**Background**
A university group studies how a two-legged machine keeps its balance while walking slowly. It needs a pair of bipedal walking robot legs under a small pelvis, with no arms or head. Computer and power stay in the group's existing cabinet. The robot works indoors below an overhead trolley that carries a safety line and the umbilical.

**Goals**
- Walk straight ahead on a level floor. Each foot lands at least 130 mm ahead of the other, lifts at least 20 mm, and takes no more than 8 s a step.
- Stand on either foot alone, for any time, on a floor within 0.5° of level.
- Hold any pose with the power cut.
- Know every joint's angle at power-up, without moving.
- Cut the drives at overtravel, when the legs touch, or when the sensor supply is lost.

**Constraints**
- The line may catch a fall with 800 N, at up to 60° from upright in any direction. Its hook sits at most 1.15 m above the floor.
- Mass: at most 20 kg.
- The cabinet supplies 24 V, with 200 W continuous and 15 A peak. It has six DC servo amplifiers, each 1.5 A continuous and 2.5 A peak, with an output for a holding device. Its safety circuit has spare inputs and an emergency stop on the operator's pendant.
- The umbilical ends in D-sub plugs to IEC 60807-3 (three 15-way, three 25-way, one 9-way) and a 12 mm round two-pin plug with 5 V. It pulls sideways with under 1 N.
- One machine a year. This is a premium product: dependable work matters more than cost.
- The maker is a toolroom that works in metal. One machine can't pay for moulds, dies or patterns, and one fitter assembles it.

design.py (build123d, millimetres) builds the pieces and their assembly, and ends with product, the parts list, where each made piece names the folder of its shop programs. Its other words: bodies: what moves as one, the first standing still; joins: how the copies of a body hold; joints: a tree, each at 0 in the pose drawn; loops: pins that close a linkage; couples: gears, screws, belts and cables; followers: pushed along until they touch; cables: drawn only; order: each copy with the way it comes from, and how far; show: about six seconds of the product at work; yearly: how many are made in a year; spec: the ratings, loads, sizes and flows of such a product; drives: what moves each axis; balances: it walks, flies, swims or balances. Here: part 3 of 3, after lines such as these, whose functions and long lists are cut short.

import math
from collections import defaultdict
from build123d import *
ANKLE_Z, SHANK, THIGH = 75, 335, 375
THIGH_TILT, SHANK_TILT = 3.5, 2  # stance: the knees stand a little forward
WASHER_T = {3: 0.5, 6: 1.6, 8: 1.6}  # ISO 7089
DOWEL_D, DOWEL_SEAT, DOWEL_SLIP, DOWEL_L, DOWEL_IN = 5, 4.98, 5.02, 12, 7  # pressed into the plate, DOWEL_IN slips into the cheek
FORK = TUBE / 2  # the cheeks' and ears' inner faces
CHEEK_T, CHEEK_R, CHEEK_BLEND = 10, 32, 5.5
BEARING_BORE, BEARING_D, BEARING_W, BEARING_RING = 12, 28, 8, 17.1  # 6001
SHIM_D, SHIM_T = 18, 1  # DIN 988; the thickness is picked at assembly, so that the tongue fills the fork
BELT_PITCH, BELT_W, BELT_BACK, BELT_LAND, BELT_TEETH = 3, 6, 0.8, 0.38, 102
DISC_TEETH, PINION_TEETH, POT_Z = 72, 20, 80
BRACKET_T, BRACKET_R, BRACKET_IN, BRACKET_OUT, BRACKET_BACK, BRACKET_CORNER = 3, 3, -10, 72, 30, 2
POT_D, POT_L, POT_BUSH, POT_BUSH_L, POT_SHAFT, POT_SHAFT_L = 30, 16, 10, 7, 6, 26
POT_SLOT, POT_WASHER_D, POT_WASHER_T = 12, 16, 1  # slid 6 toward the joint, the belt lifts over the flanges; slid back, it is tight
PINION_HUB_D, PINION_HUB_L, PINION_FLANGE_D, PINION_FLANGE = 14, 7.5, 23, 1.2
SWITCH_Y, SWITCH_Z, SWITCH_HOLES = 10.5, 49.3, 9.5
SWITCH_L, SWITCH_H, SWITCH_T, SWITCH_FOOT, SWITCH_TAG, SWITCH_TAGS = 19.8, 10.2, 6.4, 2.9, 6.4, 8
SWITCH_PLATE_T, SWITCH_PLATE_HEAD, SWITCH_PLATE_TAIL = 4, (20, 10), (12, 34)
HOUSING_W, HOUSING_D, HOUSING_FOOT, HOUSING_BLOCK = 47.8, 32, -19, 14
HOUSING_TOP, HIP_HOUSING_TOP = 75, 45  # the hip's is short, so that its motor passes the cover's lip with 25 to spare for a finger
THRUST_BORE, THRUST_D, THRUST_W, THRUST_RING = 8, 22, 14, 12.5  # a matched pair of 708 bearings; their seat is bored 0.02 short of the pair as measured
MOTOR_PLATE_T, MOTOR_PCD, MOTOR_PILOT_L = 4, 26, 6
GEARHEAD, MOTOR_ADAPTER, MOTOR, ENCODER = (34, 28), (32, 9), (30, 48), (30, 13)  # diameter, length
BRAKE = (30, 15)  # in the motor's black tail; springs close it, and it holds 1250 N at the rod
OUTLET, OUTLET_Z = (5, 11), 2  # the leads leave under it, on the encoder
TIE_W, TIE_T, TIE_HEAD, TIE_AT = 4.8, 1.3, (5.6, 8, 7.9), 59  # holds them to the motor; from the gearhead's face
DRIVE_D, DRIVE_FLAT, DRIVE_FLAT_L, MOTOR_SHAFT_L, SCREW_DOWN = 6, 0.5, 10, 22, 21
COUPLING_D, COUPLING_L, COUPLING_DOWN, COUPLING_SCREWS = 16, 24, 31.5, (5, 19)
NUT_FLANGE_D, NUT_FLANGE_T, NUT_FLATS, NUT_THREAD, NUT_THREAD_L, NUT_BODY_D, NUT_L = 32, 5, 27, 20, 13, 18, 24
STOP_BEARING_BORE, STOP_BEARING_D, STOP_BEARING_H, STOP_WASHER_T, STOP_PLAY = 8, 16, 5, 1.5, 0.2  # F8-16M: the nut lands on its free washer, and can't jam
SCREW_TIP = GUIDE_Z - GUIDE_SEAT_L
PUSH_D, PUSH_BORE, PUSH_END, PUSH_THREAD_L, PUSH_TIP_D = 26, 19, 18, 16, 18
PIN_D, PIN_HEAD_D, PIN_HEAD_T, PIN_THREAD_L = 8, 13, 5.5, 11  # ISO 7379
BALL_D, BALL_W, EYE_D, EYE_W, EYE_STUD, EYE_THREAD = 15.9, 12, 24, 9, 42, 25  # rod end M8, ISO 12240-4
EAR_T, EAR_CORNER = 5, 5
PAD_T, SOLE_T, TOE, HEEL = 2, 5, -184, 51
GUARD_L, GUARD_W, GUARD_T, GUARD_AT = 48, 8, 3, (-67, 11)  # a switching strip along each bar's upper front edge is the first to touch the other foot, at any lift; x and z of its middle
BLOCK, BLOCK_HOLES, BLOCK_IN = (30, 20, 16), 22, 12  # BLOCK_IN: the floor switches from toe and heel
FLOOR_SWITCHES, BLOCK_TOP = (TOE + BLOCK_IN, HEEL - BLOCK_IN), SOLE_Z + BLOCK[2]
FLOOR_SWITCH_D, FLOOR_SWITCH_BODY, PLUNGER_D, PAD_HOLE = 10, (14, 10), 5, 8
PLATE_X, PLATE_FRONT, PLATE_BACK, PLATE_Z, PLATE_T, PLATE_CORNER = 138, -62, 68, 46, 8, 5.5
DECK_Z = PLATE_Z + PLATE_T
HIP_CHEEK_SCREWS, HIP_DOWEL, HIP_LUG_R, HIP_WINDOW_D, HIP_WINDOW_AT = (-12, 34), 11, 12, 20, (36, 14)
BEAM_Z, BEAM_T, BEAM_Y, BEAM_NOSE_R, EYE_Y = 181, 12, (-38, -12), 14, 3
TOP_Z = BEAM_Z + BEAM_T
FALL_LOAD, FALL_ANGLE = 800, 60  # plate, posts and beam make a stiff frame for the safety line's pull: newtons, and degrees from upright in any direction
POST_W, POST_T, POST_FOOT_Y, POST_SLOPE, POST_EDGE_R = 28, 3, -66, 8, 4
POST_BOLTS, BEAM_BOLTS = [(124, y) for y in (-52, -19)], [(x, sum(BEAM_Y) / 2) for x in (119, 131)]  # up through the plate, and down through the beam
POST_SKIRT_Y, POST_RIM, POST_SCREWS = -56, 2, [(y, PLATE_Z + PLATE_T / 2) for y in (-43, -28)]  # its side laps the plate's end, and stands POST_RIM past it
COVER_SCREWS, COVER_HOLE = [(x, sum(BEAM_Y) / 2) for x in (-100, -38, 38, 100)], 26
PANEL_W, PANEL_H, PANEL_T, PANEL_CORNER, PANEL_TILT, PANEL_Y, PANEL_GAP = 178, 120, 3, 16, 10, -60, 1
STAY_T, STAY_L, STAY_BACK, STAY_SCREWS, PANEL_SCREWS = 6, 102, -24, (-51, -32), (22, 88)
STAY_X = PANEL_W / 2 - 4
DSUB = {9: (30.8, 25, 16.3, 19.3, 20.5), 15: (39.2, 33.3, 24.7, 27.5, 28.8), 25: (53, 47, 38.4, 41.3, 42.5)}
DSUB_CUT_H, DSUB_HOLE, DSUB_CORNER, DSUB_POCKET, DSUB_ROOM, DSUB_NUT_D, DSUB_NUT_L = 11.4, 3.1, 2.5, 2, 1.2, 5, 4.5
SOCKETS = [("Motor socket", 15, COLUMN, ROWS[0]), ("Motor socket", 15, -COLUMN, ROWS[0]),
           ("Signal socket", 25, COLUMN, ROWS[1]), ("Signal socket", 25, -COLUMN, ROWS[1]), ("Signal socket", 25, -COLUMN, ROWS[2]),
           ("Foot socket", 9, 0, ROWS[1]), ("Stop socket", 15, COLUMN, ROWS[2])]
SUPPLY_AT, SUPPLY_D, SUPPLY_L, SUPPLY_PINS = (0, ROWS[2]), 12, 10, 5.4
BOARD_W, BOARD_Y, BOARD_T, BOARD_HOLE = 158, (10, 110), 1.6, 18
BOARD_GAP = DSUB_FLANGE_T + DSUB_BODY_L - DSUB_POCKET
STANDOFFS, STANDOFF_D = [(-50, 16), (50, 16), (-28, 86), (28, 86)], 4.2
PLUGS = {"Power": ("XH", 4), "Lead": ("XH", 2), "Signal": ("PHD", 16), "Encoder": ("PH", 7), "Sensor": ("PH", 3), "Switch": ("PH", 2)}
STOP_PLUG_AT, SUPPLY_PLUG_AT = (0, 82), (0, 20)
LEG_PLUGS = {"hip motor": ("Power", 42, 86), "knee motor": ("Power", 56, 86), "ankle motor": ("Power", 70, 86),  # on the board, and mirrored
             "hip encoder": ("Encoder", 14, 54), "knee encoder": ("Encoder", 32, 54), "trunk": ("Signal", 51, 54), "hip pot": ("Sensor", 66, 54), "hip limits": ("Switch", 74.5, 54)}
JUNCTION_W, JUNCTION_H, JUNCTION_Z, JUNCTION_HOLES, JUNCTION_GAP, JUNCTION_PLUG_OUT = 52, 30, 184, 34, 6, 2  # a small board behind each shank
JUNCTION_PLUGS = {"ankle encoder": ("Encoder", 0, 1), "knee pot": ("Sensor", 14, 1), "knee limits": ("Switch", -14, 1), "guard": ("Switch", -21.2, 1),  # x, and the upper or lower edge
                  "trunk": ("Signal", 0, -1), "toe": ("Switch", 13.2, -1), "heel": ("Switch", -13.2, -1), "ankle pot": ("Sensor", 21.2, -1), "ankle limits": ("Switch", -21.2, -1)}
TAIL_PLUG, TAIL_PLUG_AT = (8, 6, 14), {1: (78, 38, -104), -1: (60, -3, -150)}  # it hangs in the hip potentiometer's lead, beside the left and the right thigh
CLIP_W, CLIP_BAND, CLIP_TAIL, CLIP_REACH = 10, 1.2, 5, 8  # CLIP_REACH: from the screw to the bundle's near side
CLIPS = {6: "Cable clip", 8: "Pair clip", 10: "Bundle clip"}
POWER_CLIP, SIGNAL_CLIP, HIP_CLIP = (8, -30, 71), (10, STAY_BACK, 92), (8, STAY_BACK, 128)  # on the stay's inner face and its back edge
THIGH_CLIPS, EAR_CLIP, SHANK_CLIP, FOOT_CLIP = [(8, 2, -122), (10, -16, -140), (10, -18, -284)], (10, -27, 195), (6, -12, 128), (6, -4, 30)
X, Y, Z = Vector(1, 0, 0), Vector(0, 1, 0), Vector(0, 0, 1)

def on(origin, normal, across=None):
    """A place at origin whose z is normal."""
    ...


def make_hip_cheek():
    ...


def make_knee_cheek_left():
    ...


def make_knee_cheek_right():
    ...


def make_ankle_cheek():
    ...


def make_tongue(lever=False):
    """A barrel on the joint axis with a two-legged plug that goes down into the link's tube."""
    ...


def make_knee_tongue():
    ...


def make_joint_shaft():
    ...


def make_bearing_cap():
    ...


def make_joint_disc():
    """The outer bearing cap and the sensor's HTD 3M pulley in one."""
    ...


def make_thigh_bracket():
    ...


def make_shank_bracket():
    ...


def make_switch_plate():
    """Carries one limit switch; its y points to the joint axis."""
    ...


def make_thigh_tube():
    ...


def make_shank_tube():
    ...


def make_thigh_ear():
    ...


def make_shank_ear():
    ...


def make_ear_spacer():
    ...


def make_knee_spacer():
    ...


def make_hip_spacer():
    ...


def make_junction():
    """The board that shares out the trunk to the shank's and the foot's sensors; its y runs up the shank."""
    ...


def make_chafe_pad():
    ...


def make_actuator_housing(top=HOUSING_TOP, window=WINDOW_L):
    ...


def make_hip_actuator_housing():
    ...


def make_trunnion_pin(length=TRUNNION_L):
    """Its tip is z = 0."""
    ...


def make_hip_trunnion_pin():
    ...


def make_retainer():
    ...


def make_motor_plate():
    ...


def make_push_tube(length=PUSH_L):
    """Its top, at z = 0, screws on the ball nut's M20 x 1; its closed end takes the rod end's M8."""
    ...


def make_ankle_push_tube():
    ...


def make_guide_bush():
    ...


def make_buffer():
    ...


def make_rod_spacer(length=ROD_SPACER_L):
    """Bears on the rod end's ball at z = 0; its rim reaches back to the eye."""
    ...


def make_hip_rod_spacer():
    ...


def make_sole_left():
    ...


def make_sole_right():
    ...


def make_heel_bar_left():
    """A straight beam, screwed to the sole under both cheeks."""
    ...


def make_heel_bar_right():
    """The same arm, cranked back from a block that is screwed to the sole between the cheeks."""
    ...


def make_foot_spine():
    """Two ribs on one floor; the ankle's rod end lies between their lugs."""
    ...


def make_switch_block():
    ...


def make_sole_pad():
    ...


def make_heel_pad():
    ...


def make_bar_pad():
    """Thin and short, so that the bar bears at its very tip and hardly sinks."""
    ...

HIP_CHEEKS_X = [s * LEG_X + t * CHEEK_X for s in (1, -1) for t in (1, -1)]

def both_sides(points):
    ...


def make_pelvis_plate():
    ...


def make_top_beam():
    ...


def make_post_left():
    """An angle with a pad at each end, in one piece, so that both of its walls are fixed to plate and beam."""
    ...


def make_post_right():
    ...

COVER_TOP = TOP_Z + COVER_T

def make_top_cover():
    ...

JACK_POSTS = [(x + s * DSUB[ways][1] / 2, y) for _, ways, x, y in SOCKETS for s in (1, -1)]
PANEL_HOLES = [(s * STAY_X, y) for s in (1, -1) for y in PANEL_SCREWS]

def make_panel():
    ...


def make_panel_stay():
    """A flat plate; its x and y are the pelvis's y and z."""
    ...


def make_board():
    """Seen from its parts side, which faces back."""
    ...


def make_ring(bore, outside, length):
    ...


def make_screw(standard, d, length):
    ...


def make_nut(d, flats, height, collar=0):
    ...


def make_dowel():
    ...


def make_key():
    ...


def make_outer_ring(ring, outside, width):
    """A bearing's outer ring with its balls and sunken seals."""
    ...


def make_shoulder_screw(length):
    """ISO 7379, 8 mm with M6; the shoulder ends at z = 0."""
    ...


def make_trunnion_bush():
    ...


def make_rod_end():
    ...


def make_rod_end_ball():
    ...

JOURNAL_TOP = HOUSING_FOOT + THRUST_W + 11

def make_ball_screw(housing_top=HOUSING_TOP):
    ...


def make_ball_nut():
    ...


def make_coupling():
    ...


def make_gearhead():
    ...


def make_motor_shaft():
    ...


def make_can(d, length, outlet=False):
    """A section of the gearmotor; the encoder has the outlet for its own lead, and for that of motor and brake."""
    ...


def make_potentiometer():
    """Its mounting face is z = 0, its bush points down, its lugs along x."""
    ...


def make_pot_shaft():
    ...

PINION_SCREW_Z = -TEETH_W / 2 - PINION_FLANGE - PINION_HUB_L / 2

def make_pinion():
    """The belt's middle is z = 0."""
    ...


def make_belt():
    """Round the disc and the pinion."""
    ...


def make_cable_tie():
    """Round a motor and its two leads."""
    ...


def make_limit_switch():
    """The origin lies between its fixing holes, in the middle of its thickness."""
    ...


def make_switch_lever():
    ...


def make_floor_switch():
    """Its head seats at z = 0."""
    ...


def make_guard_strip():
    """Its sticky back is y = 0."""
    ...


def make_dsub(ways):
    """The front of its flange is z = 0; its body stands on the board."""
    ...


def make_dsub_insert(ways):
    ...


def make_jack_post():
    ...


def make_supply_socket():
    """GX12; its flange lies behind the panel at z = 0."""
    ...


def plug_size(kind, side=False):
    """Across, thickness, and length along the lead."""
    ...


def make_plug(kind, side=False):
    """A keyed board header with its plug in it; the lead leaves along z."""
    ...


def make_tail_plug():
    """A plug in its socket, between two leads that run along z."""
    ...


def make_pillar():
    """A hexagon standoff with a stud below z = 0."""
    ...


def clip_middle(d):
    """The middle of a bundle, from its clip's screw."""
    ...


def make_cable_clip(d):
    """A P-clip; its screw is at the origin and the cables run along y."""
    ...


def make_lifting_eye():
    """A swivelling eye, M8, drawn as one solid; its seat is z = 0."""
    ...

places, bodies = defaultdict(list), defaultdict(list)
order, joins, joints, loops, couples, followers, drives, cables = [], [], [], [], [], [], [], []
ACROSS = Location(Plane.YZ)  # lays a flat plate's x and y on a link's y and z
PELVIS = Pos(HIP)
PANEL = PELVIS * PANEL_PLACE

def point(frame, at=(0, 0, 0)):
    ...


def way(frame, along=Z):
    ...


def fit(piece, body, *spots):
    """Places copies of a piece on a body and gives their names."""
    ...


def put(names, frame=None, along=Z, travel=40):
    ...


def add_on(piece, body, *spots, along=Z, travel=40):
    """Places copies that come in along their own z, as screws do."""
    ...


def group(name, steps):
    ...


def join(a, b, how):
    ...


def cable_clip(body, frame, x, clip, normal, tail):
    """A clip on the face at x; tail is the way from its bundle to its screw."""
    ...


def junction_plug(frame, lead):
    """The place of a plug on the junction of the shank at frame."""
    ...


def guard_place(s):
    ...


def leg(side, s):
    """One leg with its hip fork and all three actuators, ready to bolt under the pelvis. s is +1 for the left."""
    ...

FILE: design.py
def panel():
    """The panel, the board that goes in behind it with all its sockets, and its two stays."""
    front, back = (lambda at, z=0: PANEL * Pos(*at, PANEL_T + z)), (lambda at, z=0: PANEL * Pos(*at, -z) * Rot(0, 180, 0))
    body, parts = "pelvis", []
    plate, board = fit("Panel", body, PANEL), fit("Board", body, back((0, 0), BOARD_GAP))
    standoffs = add_on("Standoff", body, *[back(at, -PANEL_T) for at in STANDOFFS], along=-Z)
    join(standoffs["put"], plate, "press")
    for piece, _, *at in SOCKETS:
        socket, insert = (fit(name, body, PANEL * Pos(*at, DSUB_POCKET)) for name in (piece, piece + " insert"))
        parts.append(put(socket + insert, PANEL))
        join(insert, socket, "crimp")
    for kind, x, y in (("Lead", *STOP_PLUG_AT), ("Lead", *SUPPLY_PLUG_AT), *[(kind, t * x, y) for kind, x, y in LEG_PLUGS.values() for t in (1, -1)]):
        parts.append(add_on(f"{kind} plug", body, back((x, y), BOARD_GAP + BOARD_T), travel=10))
    join([step["put"][0] for step in parts], board, "solder")
    stays = [group(f"{side} stay", [put(fit("Panel stay", body, PELVIS * Pos(s * STAY_X - STAY_T / 2, 0, 0) * ACROSS)),
                                    *cable_clip(body, PELVIS, s * (STAY_X - STAY_T / 2), POWER_CLIP, -s * X, Y),
                                    *cable_clip(body, PELVIS, s * STAY_X, SIGNAL_CLIP, Y, -Z),
                                    *cable_clip(body, PELVIS, s * STAY_X, HIP_CLIP, Y, -Z)]) for side, s in (("left", 1), ("right", -1))]
    return group("panel", [
        put(plate), standoffs,
        add_on("Supply socket", body, front(SUPPLY_AT, -PANEL_T), along=-Z), add_on("Socket nut", body, front(SUPPLY_AT)),
        put(group("board", [put(board), *parts]), PANEL, -Z), add_on("Jack post", body, *[front(at) for at in JACK_POSTS]),
        add_on("Button screw M3x6", body, *[back(at, BOARD_GAP + BOARD_T) for at in STANDOFFS]),
        *[put(stay, PANEL, -Z) for stay in stays],
        add_on("Button screw M3x10", body, *[front(at) for at in PANEL_HOLES])])


def robot():
    body, steps = "pelvis", [put(fit("Pelvis plate", "pelvis", PELVIS))]
    dowels = add_on("Dowel", body, *[PELVIS * on((x, HIP_DOWEL, PLATE_Z + DOWEL_L - DOWEL_IN), -Z) for x in HIP_CHEEKS_X])
    join(dowels["put"], steps[0]["put"], "press")
    steps += [dowels, put(panel(), PELVIS), add_on("Cap screw M3x16", body, *[PELVIS * on((t * STAY_X, y, PLATE_Z), -Z) for t in (1, -1) for y in STAY_SCREWS]),
              add_on("Post left", body, PELVIS, along=X), add_on("Post right", body, PELVIS, along=-X),
              *[add_on("Button screw M4x12", body, *[PELVIS * on((t * (PLATE_X + POST_T), *at), t * X) for at in POST_SCREWS]) for t in (1, -1)],
              add_on("Cap screw M5x20", body, *[PELVIS * on((x, y, PLATE_Z), -Z) for x, y in both_sides(POST_BOLTS)]),
              put(leg("left", 1), PELVIS, -Z, 200), put(leg("right", -1), PELVIS, -Z, 200),
              add_on("Cap screw M5x20", body, *[PELVIS * Pos(x, y, DECK_Z) for x in HIP_CHEEKS_X for y in HIP_CHEEK_SCREWS]),
              add_on("Top beam", body, PELVIS), add_on("Sunk screw M5x20", body, *[PELVIS * Pos(x, y, TOP_Z) for x, y in both_sides(BEAM_BOLTS)]),
              add_on("Top cover", body, PELVIS), add_on("Button screw M3x10", body, *[PELVIS * Pos(x, y, COVER_TOP) for x, y in COVER_SCREWS]),
              add_on("Lifting eye", body, PELVIS * Pos(0, EYE_Y, TOP_Z)), add_on("Washer M8", body, PELVIS * on((0, EYE_Y, BEAM_Z), -Z)),
              add_on("Lock nut M8", body, PELVIS * on((0, EYE_Y, BEAM_Z - WASHER_T[8]), -Z))]
    order.extend(steps)
    panel_wires()


# ---- Wiring. A station is a point on a body and the way that the cable runs there.

PALE, DARK, UP, DOWN = "#e9e4d6 plastic", "black rubber", (0, 0, 1), (0, 0, -1)
MOTOR_LEAD, ENCODER_LEAD, TRUNK, POT_LEAD, FLOOR_LEAD, WIRE, GUARD_WIRE = 4, 4, 5.8, 3, 2.8, 1.4, 1.2  # diameters
BOARD_BACK = -BOARD_GAP - BOARD_T  # behind the panel
LEADS_X = MOTOR[0] / 2 + OUTLET[0] / 2 - 0.3  # where the leads lie along a motor
OUTLET_AT = GEARHEAD[1] + MOTOR_ADAPTER[1] + MOTOR[1] + BRAKE[1] + OUTLET_Z
POT_LUG = (BRACKET_OUT + POT_L / 2, POT_D / 2 + 3.5)  # x, y
TAG_X, TAG_Z = FORK + SWITCH_PLATE_T + SWITCH_T / 2, SWITCH_Z + SWITCH_FOOT + SWITCH_TAG  # the limit switches' tags, from the joint axis
INNER_TAG, OUTER_TAG = SWITCH_Y - SWITCH_TAGS, SWITCH_Y + SWITCH_TAGS
FLOOR_SWITCH_TOP = BLOCK_TOP + FLOOR_SWITCH_BODY[1]


def stations(body, frame, sx=1, sy=1):
    flip = lambda x, y, z: Vector(sx * x, sy * y, z)
    return lambda at, along: [body, point(frame, flip(*at)), way(frame, flip(*along).normalized())]


def beside(route, offset):
    """One cable of a bundle: its offset from the bundle's middle turns with the route, and is wider where the bundle hangs free between its two clips."""
    moved, heading = [], Vector(route[0][2])
    for k, (body, at, along) in enumerate(route):
        turn = heading.cross(Vector(along))
        if turn.length > 1e-3:
            offset, heading = offset.rotate(Axis((0, 0, 0), turn), heading.get_angle(Vector(along))), Vector(along)
        moved.append([body, point(Pos(at), offset * (1.5 if 1 < k < len(route) - 2 else 1)), along])
    return moved


def lead(d, finish, *through):
    cables.append({"d": d, "finish": finish, "through": list(through)})


def panel_wires():
    """Two wires from the sensor supply's socket to their plug on the board, and the bridge in the stop loop's plug."""
    top = BOARD_BACK - plug_size("Lead")[2]
    start, plug = (SUPPLY_PINS / 2, SUPPLY_AT[1], -SUPPLY_L), SUPPLY_PLUG_AT
    for t in (1, -1):
        at = stations("pelvis", PANEL, t)
        lead(1.6, DARK, at(start, DOWN), at((2, (start[1] + plug[1]) / 2, min(top, start[2]) - 10), (0, -1, 0)), at((1.25, plug[1], top), UP))
    at, y = stations("pelvis", PANEL), STOP_PLUG_AT[1]
    lead(WIRE, DARK, at((1.25, y, top), DOWN), at((5, y, top - 10), DOWN), at((0, y, top - 15), (-1, 0, 0)), at((-5, y, top - 10), UP), at((-1.25, y, top), UP))

def harness(s, links, actuators):
    """The leads of one leg. Motors and the thigh's sensors are wired straight from the board; a trunk serves the shank's junction."""
    pelvis, thigh, shank, foot = (stations(*link, s) for link in links)
    hip_motor, knee_motor, ankle_motor = (stations(*unit, 1, s) for unit in actuators)
    strand = lambda route, x, y, z=0: beside(route, Vector(s * x, y, z))

    def from_board(name, dx=0):
        kind, x, y = LEG_PLUGS[name]
        return stations("pelvis", PANEL, s)((x + dx, y, BOARD_BACK - plug_size(kind)[2]), DOWN)

    def at_junction(name, along=UP, dx=0):
        return stations(links[2][0], junction_plug(links[2][1], name), s)((dx, 0, plug_size(JUNCTION_PLUGS[name][0], side=True)[2]), along)

    def down_through(link, x, clip, out=1, tail=-1):
        reach, rise = clip_middle(clip[0])
        return [link((x + out * rise, clip[1] + tail * reach, clip[2] + t * CLIP_W / 2), DOWN) for t in (1, -1)]

    def out_through(clip):
        reach, rise = clip_middle(clip[0])
        return [pelvis((STAY_X + t * CLIP_W / 2, clip[1] + rise, clip[2] - reach), (1, 0, 0)) for t in (-1, 1)]

    def up_the_motor(motor, t):
        return [motor((LEADS_X + 8, 1.5 * t * MOTOR_LEAD / 2, GEARHEAD[1] - 10), (-0.3, 0, 1)), *[motor((LEADS_X, t * MOTOR_LEAD / 2, z), UP) for z in (TIE_AT - TIE_W, OUTLET_AT)]]

    # bundles from clip to clip, each with a loop that is long enough for its joint's whole range
    power = [*down_through(pelvis, STAY_X - STAY_T / 2, POWER_CLIP, -1, 1), pelvis((73.5, -42, PLATE_Z), DOWN), pelvis((98, -46, 20), (1, -0.1, 0)),
             pelvis((136, -40, 28), (1, 0.6, 0.2)), pelvis((150, 30, 26), (0, 1, -0.1)), pelvis((144, 70, -10), (-0.4, 0, -1)), thigh((42, 40, -78), (-0.4, -0.7, -1)),
             *down_through(thigh, FORK, THIGH_CLIPS[0])]
    signals = [*out_through(SIGNAL_CLIP), pelvis((128, 2, 102), (1, 0.9, -0.4)), pelvis((156, 62, 60), (0.2, 1, -0.7)), pelvis((160, 80, -2), (-0.2, -0.2, -1)),
               thigh((53, 30, -98), (-0.45, -0.8, -1)), *down_through(thigh, FORK, THIGH_CLIPS[1])]
    knee_loop = [*down_through(thigh, FORK, THIGH_CLIPS[2]), thigh((42, -34, -322), (0.1, -1, -0.7)), shank((46, -62, SHANK), DOWN), shank((42, -34, 268), (-0.1, 0.5, -1)),
                 *down_through(shank, FORK + EAR_T, EAR_CLIP)]
    ankle_loop = [*down_through(shank, FORK, SHANK_CLIP), shank((40, -22, 76), (0.1, -0.5, -1)), shank((41, -56, 18), DOWN),
                  *down_through(foot, FORK + CHEEK_T, FOOT_CLIP, 1, 1)]

    # hip motor and encoder: from the stay's upper clip in a loop down toward the trunnion, and up to the motor's tie
    lead(MOTOR_LEAD, PALE, from_board("hip motor"), *strand(out_through(HIP_CLIP), 0, 0, -2), pelvis((122, 0, 130), (0.7, 0.7, -0.5)), pelvis((134, 36, 82), (-0.1, 0.7, -1)),
         pelvis((118, 72, 58), (-1, 0.4, -0.1)), *up_the_motor(hip_motor, 1)[1:])
    lead(ENCODER_LEAD, PALE, from_board("hip encoder"), pelvis((44, -18, 132), (1, 0.2, 0.6)), *strand(out_through(HIP_CLIP), 0, 0, 2), pelvis((122, -3, 156), (1, 0.6, 0.5)),
         pelvis((144, 26, 156), (0.2, 1, -0.8)), pelvis((144, 46, 92), (-0.1, 0.2, -1)), pelvis((116, 58, 68), (-1, 0.1, 0)), *up_the_motor(hip_motor, -1)[1:])
    # knee motor and encoder
    lead(MOTOR_LEAD, PALE, from_board("knee motor"), pelvis((57, -38, 118), DOWN), *strand(power, -2, 0), thigh((38, 36, -156), (0.2, 1, -0.5)),
         thigh((40, 76, -148), (0, 1, 0.8)), *up_the_motor(knee_motor, -1))
    lead(ENCODER_LEAD, PALE, from_board("knee encoder"), *strand(signals, 0, 3), thigh((43, 22, -180), (0.2, 1, -0.4)),
         thigh((43, 76, -160), (0, 1, 0.7)), *up_the_motor(knee_motor, 1))
    # ankle motor, and the trunk, down the thigh and over the knee; the ankle's encoder lead joins them in the ear's clip
    lead(MOTOR_LEAD, DARK, from_board("ankle motor"), pelvis((69, -38, 118), DOWN), *strand(power, 2, 0), thigh((37, 6, -190), (0, -0.2, -1)),
         *strand(knee_loop, 0, -2.9), shank((39, -41, 165), (0, -1, 0)), shank((40, -65, 192), (0, -0.2, 1)), *up_the_motor(ankle_motor, -1))
    lead(TRUNK, PALE, from_board("trunk"), *strand(signals, 0, -2.1), thigh((32, -8, -215), DOWN), *strand(knee_loop, 0, 2.1),
         shank((44, -2, 146), (0.1, 0.5, -1)), shank((32, 28, 124), (-1, 0.8, 0)), at_junction("trunk", DOWN))
    lead(ENCODER_LEAD, PALE, at_junction("ankle encoder"), shank((18, 38, 221), (1, -0.1, 0.1)), shank((41, 12, 222), (0.2, -1, 0)),
         *strand(knee_loop[-2:], 3, -1), shank((44, -37, 168), (0, -1, 0)), shank((44, -59, 193), (0, -0.2, 1)), *up_the_motor(ankle_motor, 1))
    # potentiometers
    socket, plug = (thigh(Vector(TAIL_PLUG_AT[s]) + t * Z * TAIL_PLUG[2] / 2, UP) for t in (-1, 1))
    lead(POT_LEAD, DARK, from_board("hip pot"), *strand(signals, 0, 1.2, 3.3), thigh((44, -2, -200), (1, 0.2, 0)), socket)
    lead(POT_LEAD, DARK, plug, *[thigh((76, 40, -100), (0.1, 0.2, 1))] * (s < 0), thigh((*POT_LUG, -POT_Z), (0, -1, 0)))
    lead(POT_LEAD, DARK, at_junction("knee pot"), shank((30, 38, 217), (1, -0.3, 0)), shank((54, 8, 212), (0.5, -1, 0.1)), shank((74, -38, 232), (0.3, -0.4, 1)),
         shank((POT_LUG[0], -POT_LUG[1], SHANK - POT_Z), (0, 1, 0)))
    lead(POT_LEAD, DARK, at_junction("ankle pot"), shank((36, 40, 146), (1, -0.3, -0.4)), shank((56, -8, 120), (0.5, -1, -0.3)), shank((76, -40, 98), (0.3, -0.1, -1)),
         shank((POT_LUG[0], -POT_LUG[1], POT_Z), (0, 1, 0)))
    # floor switches
    lead(FLOOR_LEAD, DARK, at_junction("toe"), shank((27, 33, 152), (1, -0.6, -0.1)), shank((35, 12, 150), (0, -1, -0.1)), *strand(ankle_loop, 0, -1.5),
         foot((41, -34, 13), (0, -1, 0)), foot((41, -100, 22), (0, -1, 0.3)), foot((20, -150, 52), (-0.7, -1, 0.2)), foot((0, FLOOR_SWITCHES[0], FLOOR_SWITCH_TOP), DOWN))
    lead(FLOOR_LEAD, DARK, at_junction("heel"), shank((26, 32, 149), (1, -0.6, -0.2)), shank((33, 12, 146), (0, -1, -0.1)), *strand(ankle_loop, 0, 1.5),
         foot((41, 4, 12), (0, 1, 0)), foot((41, 38, 32), (-0.2, 0.6, 1)), foot((18, 44, 52), (-1, 0, 0)), foot((0, FLOOR_SWITCHES[1], FLOOR_SWITCH_TOP), DOWN))
    # guard strip: its two wires go through the outer cheek's notch, and along the bar
    along_bar = ([((35, 5.5, 9), (-1, 0, 0)), ((-25, 5.5, 17), (-1, 0, 0))] if s > 0 else
                 [((32, 12, 9), (-1, 0.3, 0)), ((-23.5, 26, 12), (0, 1, 0)), ((-23.5, 42, 16), (0, 1, 0)), ((-33, 56, 17), (-1, 1, 0))])
    guard = stations(links[3][0], links[3][1] * guard_place(s), s)
    for t in (1, -1):
        apart = t * GUARD_WIRE / 2
        lead(GUARD_WIRE, DARK, at_junction("guard", UP, t), shank((29, 36, 209 + t), (1, 0, 0)), shank((37, 30 + t, 192), (0, -0.4, -1)), *strand(ankle_loop, 2.2, apart),
             *[foot((x, y, z + apart), along) for (x, y, z), along in [((45, -4, 9), (0, 1, 0)), *along_bar]], guard((GUARD_L / 2, -GUARD_T / 2, t), (-1, 0, 0)))
    # limit switches: each pair comes with its wires soldered and sleeved, and plugs in; the inner tags are bridged
    for link, z, away in ((thigh, -TAG_Z, -1), (shank, SHANK - TAG_Z, -1), (shank, TAG_Z, 1)):
        lead(WIRE, DARK, link((TAG_X, INNER_TAG, z), (0, 0, away)), link((TAG_X + 2, 6, z + 9 * away), (0, 0, away)), link((TAG_X + 2, 0, z + 15 * away), (0, -1, 0)),
             link((TAG_X + 2, -6, z + 9 * away), (0, 0, -away)), link((TAG_X, -INNER_TAG, z), (0, 0, -away)))
    for t in (1, -1):
        lead(WIRE, DARK, from_board("hip limits", t), pelvis((71 + t, -28, 104), (0, 1, -0.2)), *strand(signals, 0, 1 + 0.75 * t, -3.6), thigh((40, 7 * t - 3, -172), (0.5, t, 0)),
             thigh((41, 22 * t, -130), UP), thigh((TAG_X, t * OUTER_TAG, -TAG_Z), UP))
        lead(WIRE, DARK, at_junction("knee limits", UP, t), shank((24, 29, 211 + t), (1, -0.5, 0.2)), shank((34, 8 + 10 * t, 238), (0, t - 1, 2)),
             shank((TAG_X, t * OUTER_TAG, SHANK - TAG_Z), UP))
        lead(WIRE, DARK, at_junction("ankle limits", UP, t), shank((24, 29, 138 + t), (1, -0.5, -0.4)), shank((35, 12 + 6 * t, 104), (0, t - 1, -2)),
             shank((TAG_X, t * OUTER_TAG, TAG_Z), DOWN))


robot()

SCREWS = {f"{name} M{d}x{length}": (standard, d, length) for name, standard, sizes in (
    ("Cap screw", "ISO4762", [(2, 10), (3, 8), (3, 10), (3, 16), (3, 20), (3, 30), (5, 20)]),
    ("Button screw", "ISO7380", [(3, 5), (3, 6), (3, 8), (3, 10), (4, 10), (4, 12), (5, 10), (5, 12), (5, 16)]),
    ("Sunk screw", "ISO10642", [(3, 10), (5, 12), (5, 16), (5, 20)]), ("Set screw", "ISO4026", [(3, 5), (4, 12)])) for d, length in sizes}


def copies(piece, shape=None):
    shape = make_screw(*SCREWS[piece]) if piece in SCREWS else shape
    return [spot * shape for spot in places[piece]]


if __name__ == "__main__":
    assembly = Compound(children=[
        *copies("Pelvis plate", make_pelvis_plate()),  # Pelvis plate
        *copies("Top beam", make_top_beam()),  # Top beam
        *copies("Post left", make_post_left()),  # Post left
        *copies("Post right", make_post_right()),  # Post right
        *copies("Top cover", make_top_cover()),  # Top cover
        *copies("Panel", make_panel()),  # Panel
        *copies("Panel stay", make_panel_stay()),  # Panel stay
        *copies("Board", make_board()),  # Board
        *copies("Hip cheek", make_hip_cheek()),  # Hip cheek
        *copies("Knee cheek left", make_knee_cheek_left()),  # Knee cheek left
        *copies("Knee cheek right", make_knee_cheek_right()),  # Knee cheek right
        *copies("Ankle cheek", make_ankle_cheek()),  # Ankle cheek
        *copies("Tongue", make_tongue()),  # Tongue
        *copies("Knee tongue", make_knee_tongue()),  # Knee tongue
        *copies("Joint shaft", make_joint_shaft()),  # Joint shaft
        *copies("Bearing cap", make_bearing_cap()),  # Bearing cap
        *copies("Joint disc", make_joint_disc()),  # Joint disc
        *copies("Thigh bracket", make_thigh_bracket()),  # Thigh bracket
        *copies("Shank bracket", make_shank_bracket()),  # Shank bracket
        *copies("Switch plate", make_switch_plate()),  # Switch plate
        *copies("Thigh tube", make_thigh_tube()),  # Thigh tube
        *copies("Shank tube", make_shank_tube()),  # Shank tube
        *copies("Thigh ear", make_thigh_ear()),  # Thigh ear
        *copies("Shank ear", make_shank_ear()),  # Shank ear
        *copies("Ear spacer", make_ear_spacer()),  # Ear spacer
        *copies("Knee spacer", make_knee_spacer()),  # Knee spacer
        *copies("Hip spacer", make_hip_spacer()),  # Hip spacer
        *copies("Junction", make_junction()),  # Junction
        *copies("Chafe pad", make_chafe_pad()),  # Chafe pad
        *copies("Actuator housing", make_actuator_housing()),  # Actuator housing
        *copies("Hip actuator housing", make_hip_actuator_housing()),  # Hip actuator housing
        *copies("Trunnion pin", make_trunnion_pin()),  # Trunnion pin
        *copies("Hip trunnion pin", make_hip_trunnion_pin()),  # Hip trunnion pin
        *copies("Retainer", make_retainer()),  # Retainer
        *copies("Motor plate", make_motor_plate()),  # Motor plate
        *copies("Push tube", make_push_tube()),  # Push tube
        *copies("Ankle push tube", make_ankle_push_tube()),  # Ankle push tube
        *copies("Guide bush", make_guide_bush()),  # Guide bush
        *copies("Buffer", make_buffer()),  # Buffer
        *copies("Rod spacer", make_rod_spacer()),  # Rod spacer
        *copies("Hip rod spacer", make_hip_rod_spacer()),  # Hip rod spacer
        *copies("Sole left", make_sole_left()),  # Sole left
        *copies("Sole right", make_sole_right()),  # Sole right
        *copies("Heel bar left", make_heel_bar_left()),  # Heel bar left
        *copies("Heel bar right", make_heel_bar_right()),  # Heel bar right
        *copies("Foot spine", make_foot_spine()),  # Foot spine
        *copies("Switch block", make_switch_block()),  # Switch block
        *copies("Sole pad", make_sole_pad()),  # Sole pad
        *copies("Heel pad", make_heel_pad()),  # Heel pad
        *copies("Bar pad", make_bar_pad()),  # Bar pad
        *copies("Gearhead", make_gearhead()),  # Gearhead
        *copies("Motor shaft", make_motor_shaft()),  # Motor shaft
        *copies("Coupling", make_coupling()),  # Coupling
        *copies("Ball screw", make_ball_screw()),  # Ball screw
        *copies("Hip ball screw", make_ball_screw(HIP_HOUSING_TOP)),  # Hip ball screw
        *copies("Ball nut", make_ball_nut()),  # Ball nut
        *copies("Rod end", make_rod_end()),  # Rod end
        *copies("Rod end ball", make_rod_end_ball()),  # Rod end ball
        *copies("Trunnion bush", make_trunnion_bush()),  # Trunnion bush
        *copies("Key", make_key()),  # Key
        *copies("Dowel", make_dowel()),  # Dowel
        *copies("Potentiometer", make_potentiometer()),  # Potentiometer
        *copies("Belt", make_belt()),  # Belt
        *copies("Limit switch", make_limit_switch()),  # Limit switch
        *copies("Floor switch", make_floor_switch()),  # Floor switch
        *copies("Guard strip", make_guard_strip()),  # Guard strip
        *copies("Tail plug", make_tail_plug()),  # Tail plug
        *copies("Jack post", make_jack_post()),  # Jack post
        *copies("Supply socket", make_supply_socket()),  # Supply socket
        *copies("Cable clip", make_cable_clip(6)),  # Cable clip
        *copies("Pair clip", make_cable_clip(8)),  # Pair clip
        *copies("Bundle clip", make_cable_clip(10)),  # Bundle clip
        *copies("Cable tie", make_cable_tie()),  # Cable tie
        *copies("Pillar", make_pillar()),  # Pillar
        *copies("Lifting eye", make_lifting_eye()),  # Lifting eye
        *copies("Motor adapter", make_can(*MOTOR_ADAPTER)),  # Motor adapter
        *copies("Motor", make_can(*MOTOR)),  # Motor
        *copies("Brake", make_can(*BRAKE)),  # Brake
        *copies("Encoder", make_can(*ENCODER, outlet=True)),  # Encoder
        *copies("Screw bearing outer ring", make_outer_ring(THRUST_RING, THRUST_D, THRUST_W)),  # Screw bearing outer ring
        *copies("Screw bearing inner ring", make_ring(THRUST_BORE, THRUST_RING, THRUST_W)),  # Screw bearing inner ring
        *copies("Stop bearing", make_ring(STOP_BEARING_BORE, STOP_BEARING_D - 0.2, STOP_BEARING_H - STOP_WASHER_T)),  # Stop bearing
        *copies("Stop bearing washer", make_ring(STOP_BEARING_BORE + 0.2, STOP_BEARING_D, STOP_WASHER_T)),  # Stop bearing washer
        *copies("Joint bearing outer ring", make_outer_ring(BEARING_RING, BEARING_D, BEARING_W)),  # Joint bearing outer ring
        *copies("Joint bearing inner ring", make_ring(BEARING_BORE, BEARING_RING, BEARING_W)),  # Joint bearing inner ring
        *copies("Shim ring", make_ring(BEARING_BORE, SHIM_D, SHIM_T)),  # Shim ring
        *copies("Potentiometer shaft", make_pot_shaft()),  # Potentiometer shaft
        *copies("Sensor pulley", make_pinion()),  # Sensor pulley
        *copies("Limit switch lever", make_switch_lever()),  # Limit switch lever
        *copies("Motor socket", make_dsub(15)),  # Motor socket
        *copies("Motor socket insert", make_dsub_insert(15)),  # Motor socket insert
        *copies("Signal socket", make_dsub(25)),  # Signal socket
        *copies("Signal socket insert", make_dsub_insert(25)),  # Signal socket insert
        *copies("Foot socket", make_dsub(9)),  # Foot socket
        *copies("Foot socket insert", make_dsub_insert(9)),  # Foot socket insert
        *copies("Stop socket", make_dsub(15)),  # Stop socket
        *copies("Stop socket insert", make_dsub_insert(15)),  # Stop socket insert
        *copies("Power plug", make_plug("Power")),  # Power plug
        *copies("Lead plug", make_plug("Lead")),  # Lead plug
        *copies("Signal plug", make_plug("Signal")),  # Signal plug
        *copies("Encoder plug", make_plug("Encoder")),  # Encoder plug
        *copies("Sensor plug", make_plug("Sensor")),  # Sensor plug
        *copies("Switch plug", make_plug("Switch")),  # Switch plug
        *copies("Signal side plug", make_plug("Signal", side=True)),  # Signal side plug
        *copies("Encoder side plug", make_plug("Encoder", side=True)),  # Encoder side plug
        *copies("Sensor side plug", make_plug("Sensor", side=True)),  # Sensor side plug
        *copies("Switch side plug", make_plug("Switch", side=True)),  # Switch side plug
        *copies("Standoff", make_ring(3, STANDOFF_D, PANEL_T + BOARD_GAP)),  # Standoff
        *copies("Rod pin 8x30", make_shoulder_screw(30)),  # Rod pin 8x30
        *copies("Rod pin 8x60", make_shoulder_screw(60)),  # Rod pin 8x60
        *copies("Shaft nut M12x1", make_nut(12, 18, 10.8, 3.6)),  # Shaft nut M12x1
        *copies("Bearing nut M8x1", make_nut(8, 13, 6.8, 2.4)),  # Bearing nut M8x1
        *copies("Thin nut M8", make_nut(8, 13, 4)),  # Thin nut M8
        *copies("Lock nut M6", make_nut(6, 10, 5.2, 1.8)),  # Lock nut M6
        *copies("Lock nut M8", make_nut(8, 13, 6.7, 2.8)),  # Lock nut M8
        *copies("Potentiometer nut", make_nut(POT_BUSH, 12, 2)),  # Potentiometer nut
        *copies("Potentiometer washer", make_ring(POT_BUSH + 0.2, POT_WASHER_D, POT_WASHER_T)),  # Potentiometer washer
        *copies("Socket nut", make_nut(SUPPLY_D, 14, 2)),  # Socket nut
        *copies("Washer M3", make_ring(3.2, 7, WASHER_T[3])),  # Washer M3
        *copies("Washer M6", make_ring(6.4, 12, WASHER_T[6])),  # Washer M6
        *copies("Washer M8", make_ring(8.4, 16, WASHER_T[8])),  # Washer M8
        *copies("Flanged screw M5x12", make_screw("ISO7380-2", 5, 12)),  # Flanged screw M5x12
        *copies("Cap screw M2x10"),  # Cap screw M2x10
        *copies("Cap screw M3x8"),  # Cap screw M3x8
        *copies("Cap screw M3x10"),  # Cap screw M3x10
        *copies("Cap screw M3x16"),  # Cap screw M3x16
        *copies("Cap screw M3x20"),  # Cap screw M3x20
        *copies("Cap screw M3x30"),  # Cap screw M3x30
        *copies("Cap screw M5x20"),  # Cap screw M5x20
        *copies("Button screw M3x5"),  # Button screw M3x5
        *copies("Button screw M3x6"),  # Button screw M3x6
        *copies("Button screw M3x8"),  # Button screw M3x8
        *copies("Button screw M3x10"),  # Button screw M3x10
        *copies("Button screw M4x10"),  # Button screw M4x10
        *copies("Button screw M4x12"),  # Button screw M4x12
        *copies("Button screw M5x10"),  # Button screw M5x10
        *copies("Button screw M5x12"),  # Button screw M5x12
        *copies("Button screw M5x16"),  # Button screw M5x16
        *copies("Sunk screw M3x10"),  # Sunk screw M3x10
        *copies("Sunk screw M5x12"),  # Sunk screw M5x12
        *copies("Sunk screw M5x16"),  # Sunk screw M5x16
        *copies("Sunk screw M5x20"),  # Sunk screw M5x20
        *copies("Set screw M3x5"),  # Set screw M3x5
        *copies("Set screw M4x12"),  # Set screw M4x12
    ])


def made(material, finish="aluminium"):
    return {"material": material, "finish": finish}


def bought(name, material, finish, grams, *threads):
    return {"bought": name, "material": material, "finish": finish, "grams": grams, **({"threads": list(threads)} if threads else {})}


def thread(male, d, pitch, start, end):
    return {"male": male, "d": d, "pitch": pitch, "from": list(start), "to": list(end)}


def axial(male, d, pitch, z0, z1):
    return thread(male, d, pitch, (0, 0, z0), (0, 0, z1))


BAR, SHEET, STRONG = "aluminium 6061-T6", "aluminium 5052-H32", "aluminium 7075-T6"
BLACK, GOLD, OLIVE, PALE_GOLD = "black paint", "#d2a445 paint", "#a39548 anodised aluminium", "#e3cc9c anodised aluminium"
BRASS_TONE, HARD_ANODISED, BLACK_ANODISED = "#d0a85c anodised aluminium", "#4a4a48 anodised aluminium", "#202022 anodised aluminium"
MADE = {
    **{name: made(BAR) for name in ("Pelvis plate", "Post left", "Post right", "Hip cheek", "Knee cheek left", "Knee cheek right", "Ankle cheek", "Tongue", "Knee tongue", "Bearing cap",
                                    "Thigh tube", "Shank tube", "Thigh ear", "Shank ear", "Actuator housing", "Hip actuator housing", "Retainer", "Motor plate",
                                    "Sole left", "Sole right", "Foot spine", "Switch plate")},
    **{name: made(BAR, BLACK_ANODISED) for name in ("Top beam", "Heel bar left", "Heel bar right")},
    **{name: made(SHEET) for name in ("Panel", "Thigh bracket", "Shank bracket")},
    "Top cover": made(SHEET, BLACK), "Panel stay": made(BAR, BLACK), "Board": made("FR4", "green plastic"), "Junction": made("FR4", "green plastic"),
    **{name: made("alloy steel 42CrMo4", "blackened steel") for name in ("Joint shaft", "Trunnion pin", "Hip trunnion pin")},
    "Joint disc": made(BAR, OLIVE), "Switch block": made(BAR, BRASS_TONE),
    "Ear spacer": made(STRONG), "Knee spacer": made(STRONG), "Hip spacer": made(STRONG),
    **{name: {**made(STRONG, PALE_GOLD), "threads": [axial(False, NUT_THREAD, 1, 0, -PUSH_THREAD_L)]} for name in ("Push tube", "Ankle push tube")},
    **{name: made(BAR, HARD_ANODISED) for name in ("Rod spacer", "Hip rod spacer")}, "Guide bush": made("phosphor bronze", "bronze"),
    "Buffer": made("rubber NBR", "black rubber"), **{name: made("rubber NR", "black rubber") for name in ("Sole pad", "Heel pad", "Bar pad", "Chafe pad")}}
GEARMOTOR = "brushed DC servo motor 30 mm, 24 V 30 W, with 5:1 planetary gearhead, 0.21 N m, spring-applied brake 24 V 3 W 0.08 N m, and 500-line encoder with line driver"
BALL_SCREW = "ball screw and nut 10 x 2, 2.4 kN, nut with M20 x 1 thread, ends machined"
THRUST_PAIR, ROD_END = "angular contact ball bearing 708, matched pair, 8 x 22 x 14", "male rod end ISO 12240-4 series K, M8 stud, 8 mm ball bore, 10 kN"
STOP_BEARING = "miniature thrust ball bearing F8-16M, 8 x 16 x 5, 5 kN static"
POTENTIOMETER, LIMIT_SWITCH = "precision potentiometer 30 mm, 5k, 340 degrees, M10 bush, locating peg", "roller-lever microswitch, 20 mm case, changeover, 30 V 5 A, solder tags"
DARK_SCREWS = ("Button screw M5x12", "Button screw M4x12", "Button screw M3x10", "Set screw M4x12")
BOUGHT = {
    **{name: {"bought": f"{standard} M{d}x{length}", "finish": "blackened steel" if name in DARK_SCREWS else "stainless steel"} for name, (standard, d, length) in SCREWS.items()},
    "Shaft nut M12x1": {"bought": "ISO10511 M12x1", "finish": "blackened steel"}, "Bearing nut M8x1": {"bought": "ISO10511 M8x1"}, "Thin nut M8": {"bought": "ISO4035 M8"},
    "Lock nut M6": {"bought": "ISO7040 M6"}, "Lock nut M8": {"bought": "ISO7040 M8"}, **{f"Washer M{d}": {"bought": f"ISO7089 M{d}"} for d in WASHER_T}, "Dowel": {"bought": "ISO2338 5x12"},
    "Joint bearing outer ring": {"bought": "BEARING 6001", "finish": "blackened steel", "grams": 16}, "Joint bearing inner ring": {"bought": "BEARING 6001", "grams": 6},
    "Flanged screw M5x12": bought("flanged button head socket screw M5 x 12, ISO 7380-2, flange 11.8", "stainless steel", "stainless steel", 3.2, axial(True, 5, 0.8, 0, -12)),
    "Shim ring": bought("shim ring DIN988 12 x 18 x 1", "steel", "bright steel", 1.1),
    "Key": bought("parallel key DIN6885 A 4 x 4 x 20, steel C45", "steel C45", "bright steel", 2.4),
    "Gearhead": bought(GEARMOTOR, "steel", "#5d66a8 paint", 112, *[thread(False, 3, 0.5, at.position, at.position + 7 * Z) for at in PolarLocations(MOTOR_PCD / 2, 4)]),
    "Motor adapter": bought(GEARMOTOR, "aluminium", BLACK, 16), "Motor": bought(GEARMOTOR, "steel", "bright steel", 205),
    "Brake": bought(GEARMOTOR, "steel", BLACK, 40), "Encoder": bought(GEARMOTOR, "pbt", "black plastic", 18), "Motor shaft": bought(GEARMOTOR, "steel", "bright steel", 7),
    **{name: bought(BALL_SCREW, "bearing steel", "grey steel", grams, axial(True, 8, 1, HOUSING_FOOT + THRUST_W, JOURNAL_TOP), axial(False, 4, 0.7, SCREW_TIP, SCREW_TIP + 10))
       for name, grams in (("Ball screw", 80), ("Hip ball screw", 73))},
    "Stop bearing": bought(STOP_BEARING, "bearing steel", "bright steel", 2.6), "Stop bearing washer": bought(STOP_BEARING, "bearing steel", "bright steel", 1.5),
    "Ball nut": bought(BALL_SCREW, "bearing steel", "blackened steel", 55, axial(True, NUT_THREAD, 1, -NUT_FLANGE_T, -NUT_FLANGE_T - NUT_THREAD_L)),
    "Screw bearing outer ring": bought(THRUST_PAIR, "bearing steel", "bright steel", 17), "Screw bearing inner ring": bought(THRUST_PAIR, "bearing steel", "bright steel", 7),
    "Coupling": bought("beam coupling 16 x 24, bores 6 and 6, 1 N m", "aluminium", "aluminium", 10,
                       *[thread(False, 3, 0.5, (0, -DRIVE_D / 2, z), (0, -COUPLING_D / 2, z)) for z in COUPLING_SCREWS]),
    "Rod end": bought(ROD_END, "zinc steel", "zinc steel", 22, axial(True, 8, 1.25, -EYE_STUD, EYE_THREAD - EYE_STUD)), "Rod end ball": bought(ROD_END, "bearing steel", "chrome", 10),
    **{f"Rod pin 8x{length}": bought(f"shoulder screw 8 x {length}, M6, ISO 7379, 12.9", "alloy steel 12.9", "blackened steel", round(7 + 0.4 * length), axial(True, 6, 1, -2.6, -PIN_THREAD_L))
       for length in (30, 60)},
    "Trunnion bush": bought("flanged composite bush 8 x 10 x 5.5, flange 15", "mild steel strip with sintered bronze and PTFE lining", "tin-plated steel", 1.9),
    "Potentiometer": bought(POTENTIOMETER, "pbt", "#14503a plastic", 24, axial(True, POT_BUSH, 0.75, 0, -POT_BUSH_L)),
    "Potentiometer shaft": bought(POTENTIOMETER, "stainless steel", "stainless steel", 6),
    "Potentiometer nut": bought("panel nut M10 x 0.75, 12 across flats", "brass", "nickel", 0.8, axial(False, POT_BUSH, 0.75, 0, 2)),
    "Potentiometer washer": bought("shim ring DIN988 10 x 16 x 1", "steel", "bright steel", 1),
    "Sensor pulley": bought("timing pulley HTD 3M, 20 teeth, 6 mm belt, bore 6", "aluminium 6061", "aluminium", 9,
                            thread(False, 3, 0.5, (POT_SHAFT / 2, 0, PINION_SCREW_Z), (PINION_HUB_D / 2, 0, PINION_SCREW_Z))),
    "Belt": {**bought(f"timing belt HTD 3M, 6 wide, endless, {BELT_TEETH * BELT_PITCH} long", "rubber", "#8d8246 plastic", 4), "flexible": True},
    "Limit switch": bought(LIMIT_SWITCH, "pbt", "black plastic", 1.6), "Limit switch lever": bought(LIMIT_SWITCH, "stainless steel 301", "stainless steel", 0.25),
    "Floor switch": bought("plunger switch M10 x 1, 24 V 0.1 A", "brass", "brass", 18, axial(True, FLOOR_SWITCH_D, 1, 0, -BLOCK[2] - SOLE_T + 1)),
    "Guard strip": bought(f"ribbon switch {GUARD_W} x {GUARD_T}, {GUARD_L} long, self-adhesive, closes at 3 N, 8k2 end resistor, 24 V 0.1 A", "pvc", "black plastic", 2),
    "Tail plug": bought("wire-to-wire plug and socket, keyed, 3 ways, 2 mm pitch, 2 A", "pa6", "white plastic", 0.6),
    **{piece + part: bought(f"D-sub socket, {ways} ways, straight board pins, M3 rivet nuts, 5 A, {colour} shell", material, finish, grams,
                            *[thread(False, 3, 0.5, (t * DSUB[ways][1] / 2, 0, 0), (t * DSUB[ways][1] / 2, 0, -DSUB_NUT_L)) for t in (1, -1) if not part])
       for piece, ways, colour, look in (("Motor socket", 15, "gold", GOLD), ("Signal socket", 25, "gold", GOLD), ("Foot socket", 9, "gold", GOLD), ("Stop socket", 15, "black", BLACK))
       for part, material, finish, grams in (("", "steel", look, 0.5 * ways), (" insert", "pbt", "#3a2412 plastic" if ways == 25 else look, 0.15 * ways))},
    "Jack post": bought("D-sub jack post M3 x 5", "brass", "brass", 0.8, axial(True, 3, 0.5, 0, -5)),
    "Supply socket": bought("GX aviation connector, 12 mm panel socket, 2 pins, 125 V, 5 A", "zinc alloy, nickel plated", "nickel", 6, axial(True, SUPPLY_D, 1, 0, 9.5)),
    "Socket nut": bought("panel nut M12 x 1, 14 across flats", "brass", "nickel", 1, axial(False, SUPPLY_D, 1, 0, 2)),
    "Standoff": {"bought": "STANDOFF M3x8"},
    "Pillar": bought("brass board pillar, hexagon 5.5, 6 high, with M3 stud and M3 tapped hole", "brass", "brass", 1.4, axial(True, 3, 0.5, 0, -6), axial(False, 3, 0.5, JUNCTION_GAP, JUNCTION_GAP - 4.5)),
    **{name: bought(f"JST {series} {entry} entry header and plug, {ways} ways, {2 if series == 'PH' else 3} A", "pa6", "white plastic", round(0.15 * ways + 0.2, 1))
       for kind, (series, ways) in PLUGS.items() for name, entry in ((f"{kind} plug", "top"), (f"{kind} side plug", "side")) if name in places},
    **{name: bought(f"nylon P-clip for {d} mm cable, 10 wide, hole for M3", "pa6", "white plastic", d / 10) for d, name in CLIPS.items()},
    "Cable tie": {**bought("cable tie 4.8 x 200, nylon, 220 N", "pa66", "black plastic", 1.1), "flexible": True},
    "Lifting eye": bought("swivelling lifting eye M8, 300 kg at any angle, seat 25, stud 25 long, blackened", "forged alloy steel", "blackened steel", 100, axial(True, 8, 1.25, -25, 0))}


# Static gait, in steps of 150. Each key pose gives the hip's height above the standing ankle, then the left and the right ankle as (behind the hip, lift); the soles stay level.
# On one foot the centre of gravity stays beside that foot's bar, 11 or more from tipping with the foot bent under load. Bar passes over bar by 10, and lands 20 short of the other toe.
GAIT = [(695, (-105, 0), (-105, 0)), (680, (-215, 25), (-135, 0)), (645, (-290, 0), (-140, 0)),  # weight back on the right, and half a step with the left
        (680, (-150, 0), (0, 0)), (680, (25, 0), (175, 0)),  # weight forward
        (690, (-10, 0), (60, 20)), (695, (-45, 0), (-65, 32)), (695, (-65, 0), (-160, 32)), (670, (-75, 0), (-225, 0)),  # a step with the right
        (695, (100, 0), (-50, 0)), (695, (5, 32), (-90, 0)), (695, (-90, 32), (-110, 0)), (695, (-105, 0), (-105, 0))]  # weight forward, and the left closes up


def leg_pose(side, height, behind, lift):
    reach = math.hypot(behind, height - lift)
    knee = 180 - math.degrees(math.acos((THIGH**2 + SHANK**2 - reach**2) / (2 * THIGH * SHANK)))
    hip = math.degrees(math.asin(behind / reach) - math.asin(SHANK * math.sin(math.radians(knee)) / reach))
    return {f"{side} hip": round(hip + THIGH_TILT, 1), f"{side} knee": round(knee - THIGH_TILT - SHANK_TILT, 1), f"{side} ankle": round(SHANK_TILT - hip - knee, 1)}


STEPS = [leg_pose("left", height, *left) | leg_pose("right", height, *right) for height, left, right in GAIT]


product = {
    "name": "Honda E0 walking robot",
    "yearly": 1,
    "pieces": {**{name: {"folder": name.lower().replace(" ", "_"), **entry} for name, entry in MADE.items()}, **BOUGHT},
    "bodies": dict(bodies), "joins": joins, "joints": joints, "loops": loops, "couples": couples, "followers": followers, "drives": drives,
    # It walks on a level floor: the heel bars carry it sideways on one foot, and the brakes hold every pose without power. A slack line on the eye only catches a fall.
    # The umbilical hangs from a balancer on that line's overhead trolley and is lashed to the eye, so that it pulls sideways with under 1 N
    # The controller refuses any move, a jog too, that brings a bar within 8 of the other foot's bar or toe; behind it stand the guard strips.
    "balances": True,

    # The computer, a fused 24 V 15 A supply, its contactor and six servo amplifiers stand in a cabinet; the umbilical plugs into the panel. There are no fans.
    # Motor rail: 24 V from each amplifier, 1.5 A rated, 2.5 A limit; Motor socket (5 A a pin) - board - Power plug (3 A) - each motor's own 4 x 0.25 mm2 lead.
    # Brake rail: 24 V from the contactor, through each amplifier's own brake output, 0.13 A, with its suppressor; a pin each of the Motor socket - a 0.2 A resettable fuse each -
    #   that motor's Power plug - its lead's second pair. An output is on only while its amplifier is ready, enabled and holding: 0.1 s after it takes the load, and off with any fault.
    # Sensor rail: 5 V, 0.5 A, from the cabinet; Supply socket - two wires - board, with its 0.5 A resettable fuse - plugs, and the coil of the board's relay.
    #   It stays on during a stop, as does the amplifiers' logic.
    # Encoders, as differential pairs in screened leads apart from the motors', to the cabinet's counters: the leg's Signal socket - board -
    #   a lead each for hip and knee; trunk, junction and a lead for the ankle.
    # Potentiometers, filtered on the board and with a return of their own, to the cabinet's converters: the leg's Signal socket - board -
    #   a lead for the hip; trunk, junction and a lead each for knee and ankle. The third Signal socket repeats the six wipers for a recorder.
    #   They give each joint's angle at power-up; their zeros are stored once, with the leg clamped straight.
    # Toe and heel switches, pulled up on the board, to the cabinet's inputs: Foot socket - board - trunk - junction - a two-core lead each.
    # Guard strips, each with its 8k2 end resistor, to the cabinet's two safety-edge relays, which drop on a touch or a broken wire: Foot socket - board - trunk - junction - two wires each.
    # Stop loop: 24 V, 0.05 A; Stop socket - 0.1 A resettable fuse - the board's relay, held by the sensor rail - the bridge in the upper Lead plug - the left leg's six limit switches - the right leg's six - Stop socket;
    #   in the cabinet the six amplifiers' ready contacts (open on overcurrent, heat, a lost encoder, or 0.5 degrees of following error, as from a broken motor core), the computer's watchdog
    #   (20 ms), the two safety-edge relays, the latching emergency stop on the operator's pendant, and the relay that works the contactor. All are closed while all is well.
    #   Any one that opens cuts all six motors and closes all six brakes; the relay holds itself, so they stay off until Reset is pressed. Reset powers the amplifiers, and opens no brake.
    #   A hold-to-run key bridges either the limit switches or the safety-edge relays, never both, to drive a joint clear at creep speed.
    "cables": cables,
    "order": order,
    "show": [{"move": pose, "seconds": 0.45} for pose in STEPS + [dict.fromkeys(STEPS[0], 0)]],
    "spec": {"grams": 16500, "size": [None, None, 1027], "volts": 24, "watts": 200,
             "loads": [{"on": "Lifting eye-1", "newtons": FALL_LOAD, "way": way(Rot(0, FALL_ANGLE, 0))},
                       *[{"joint": drive["joint"], "newton_metres": drive["rated"]} for drive in drives]]}}
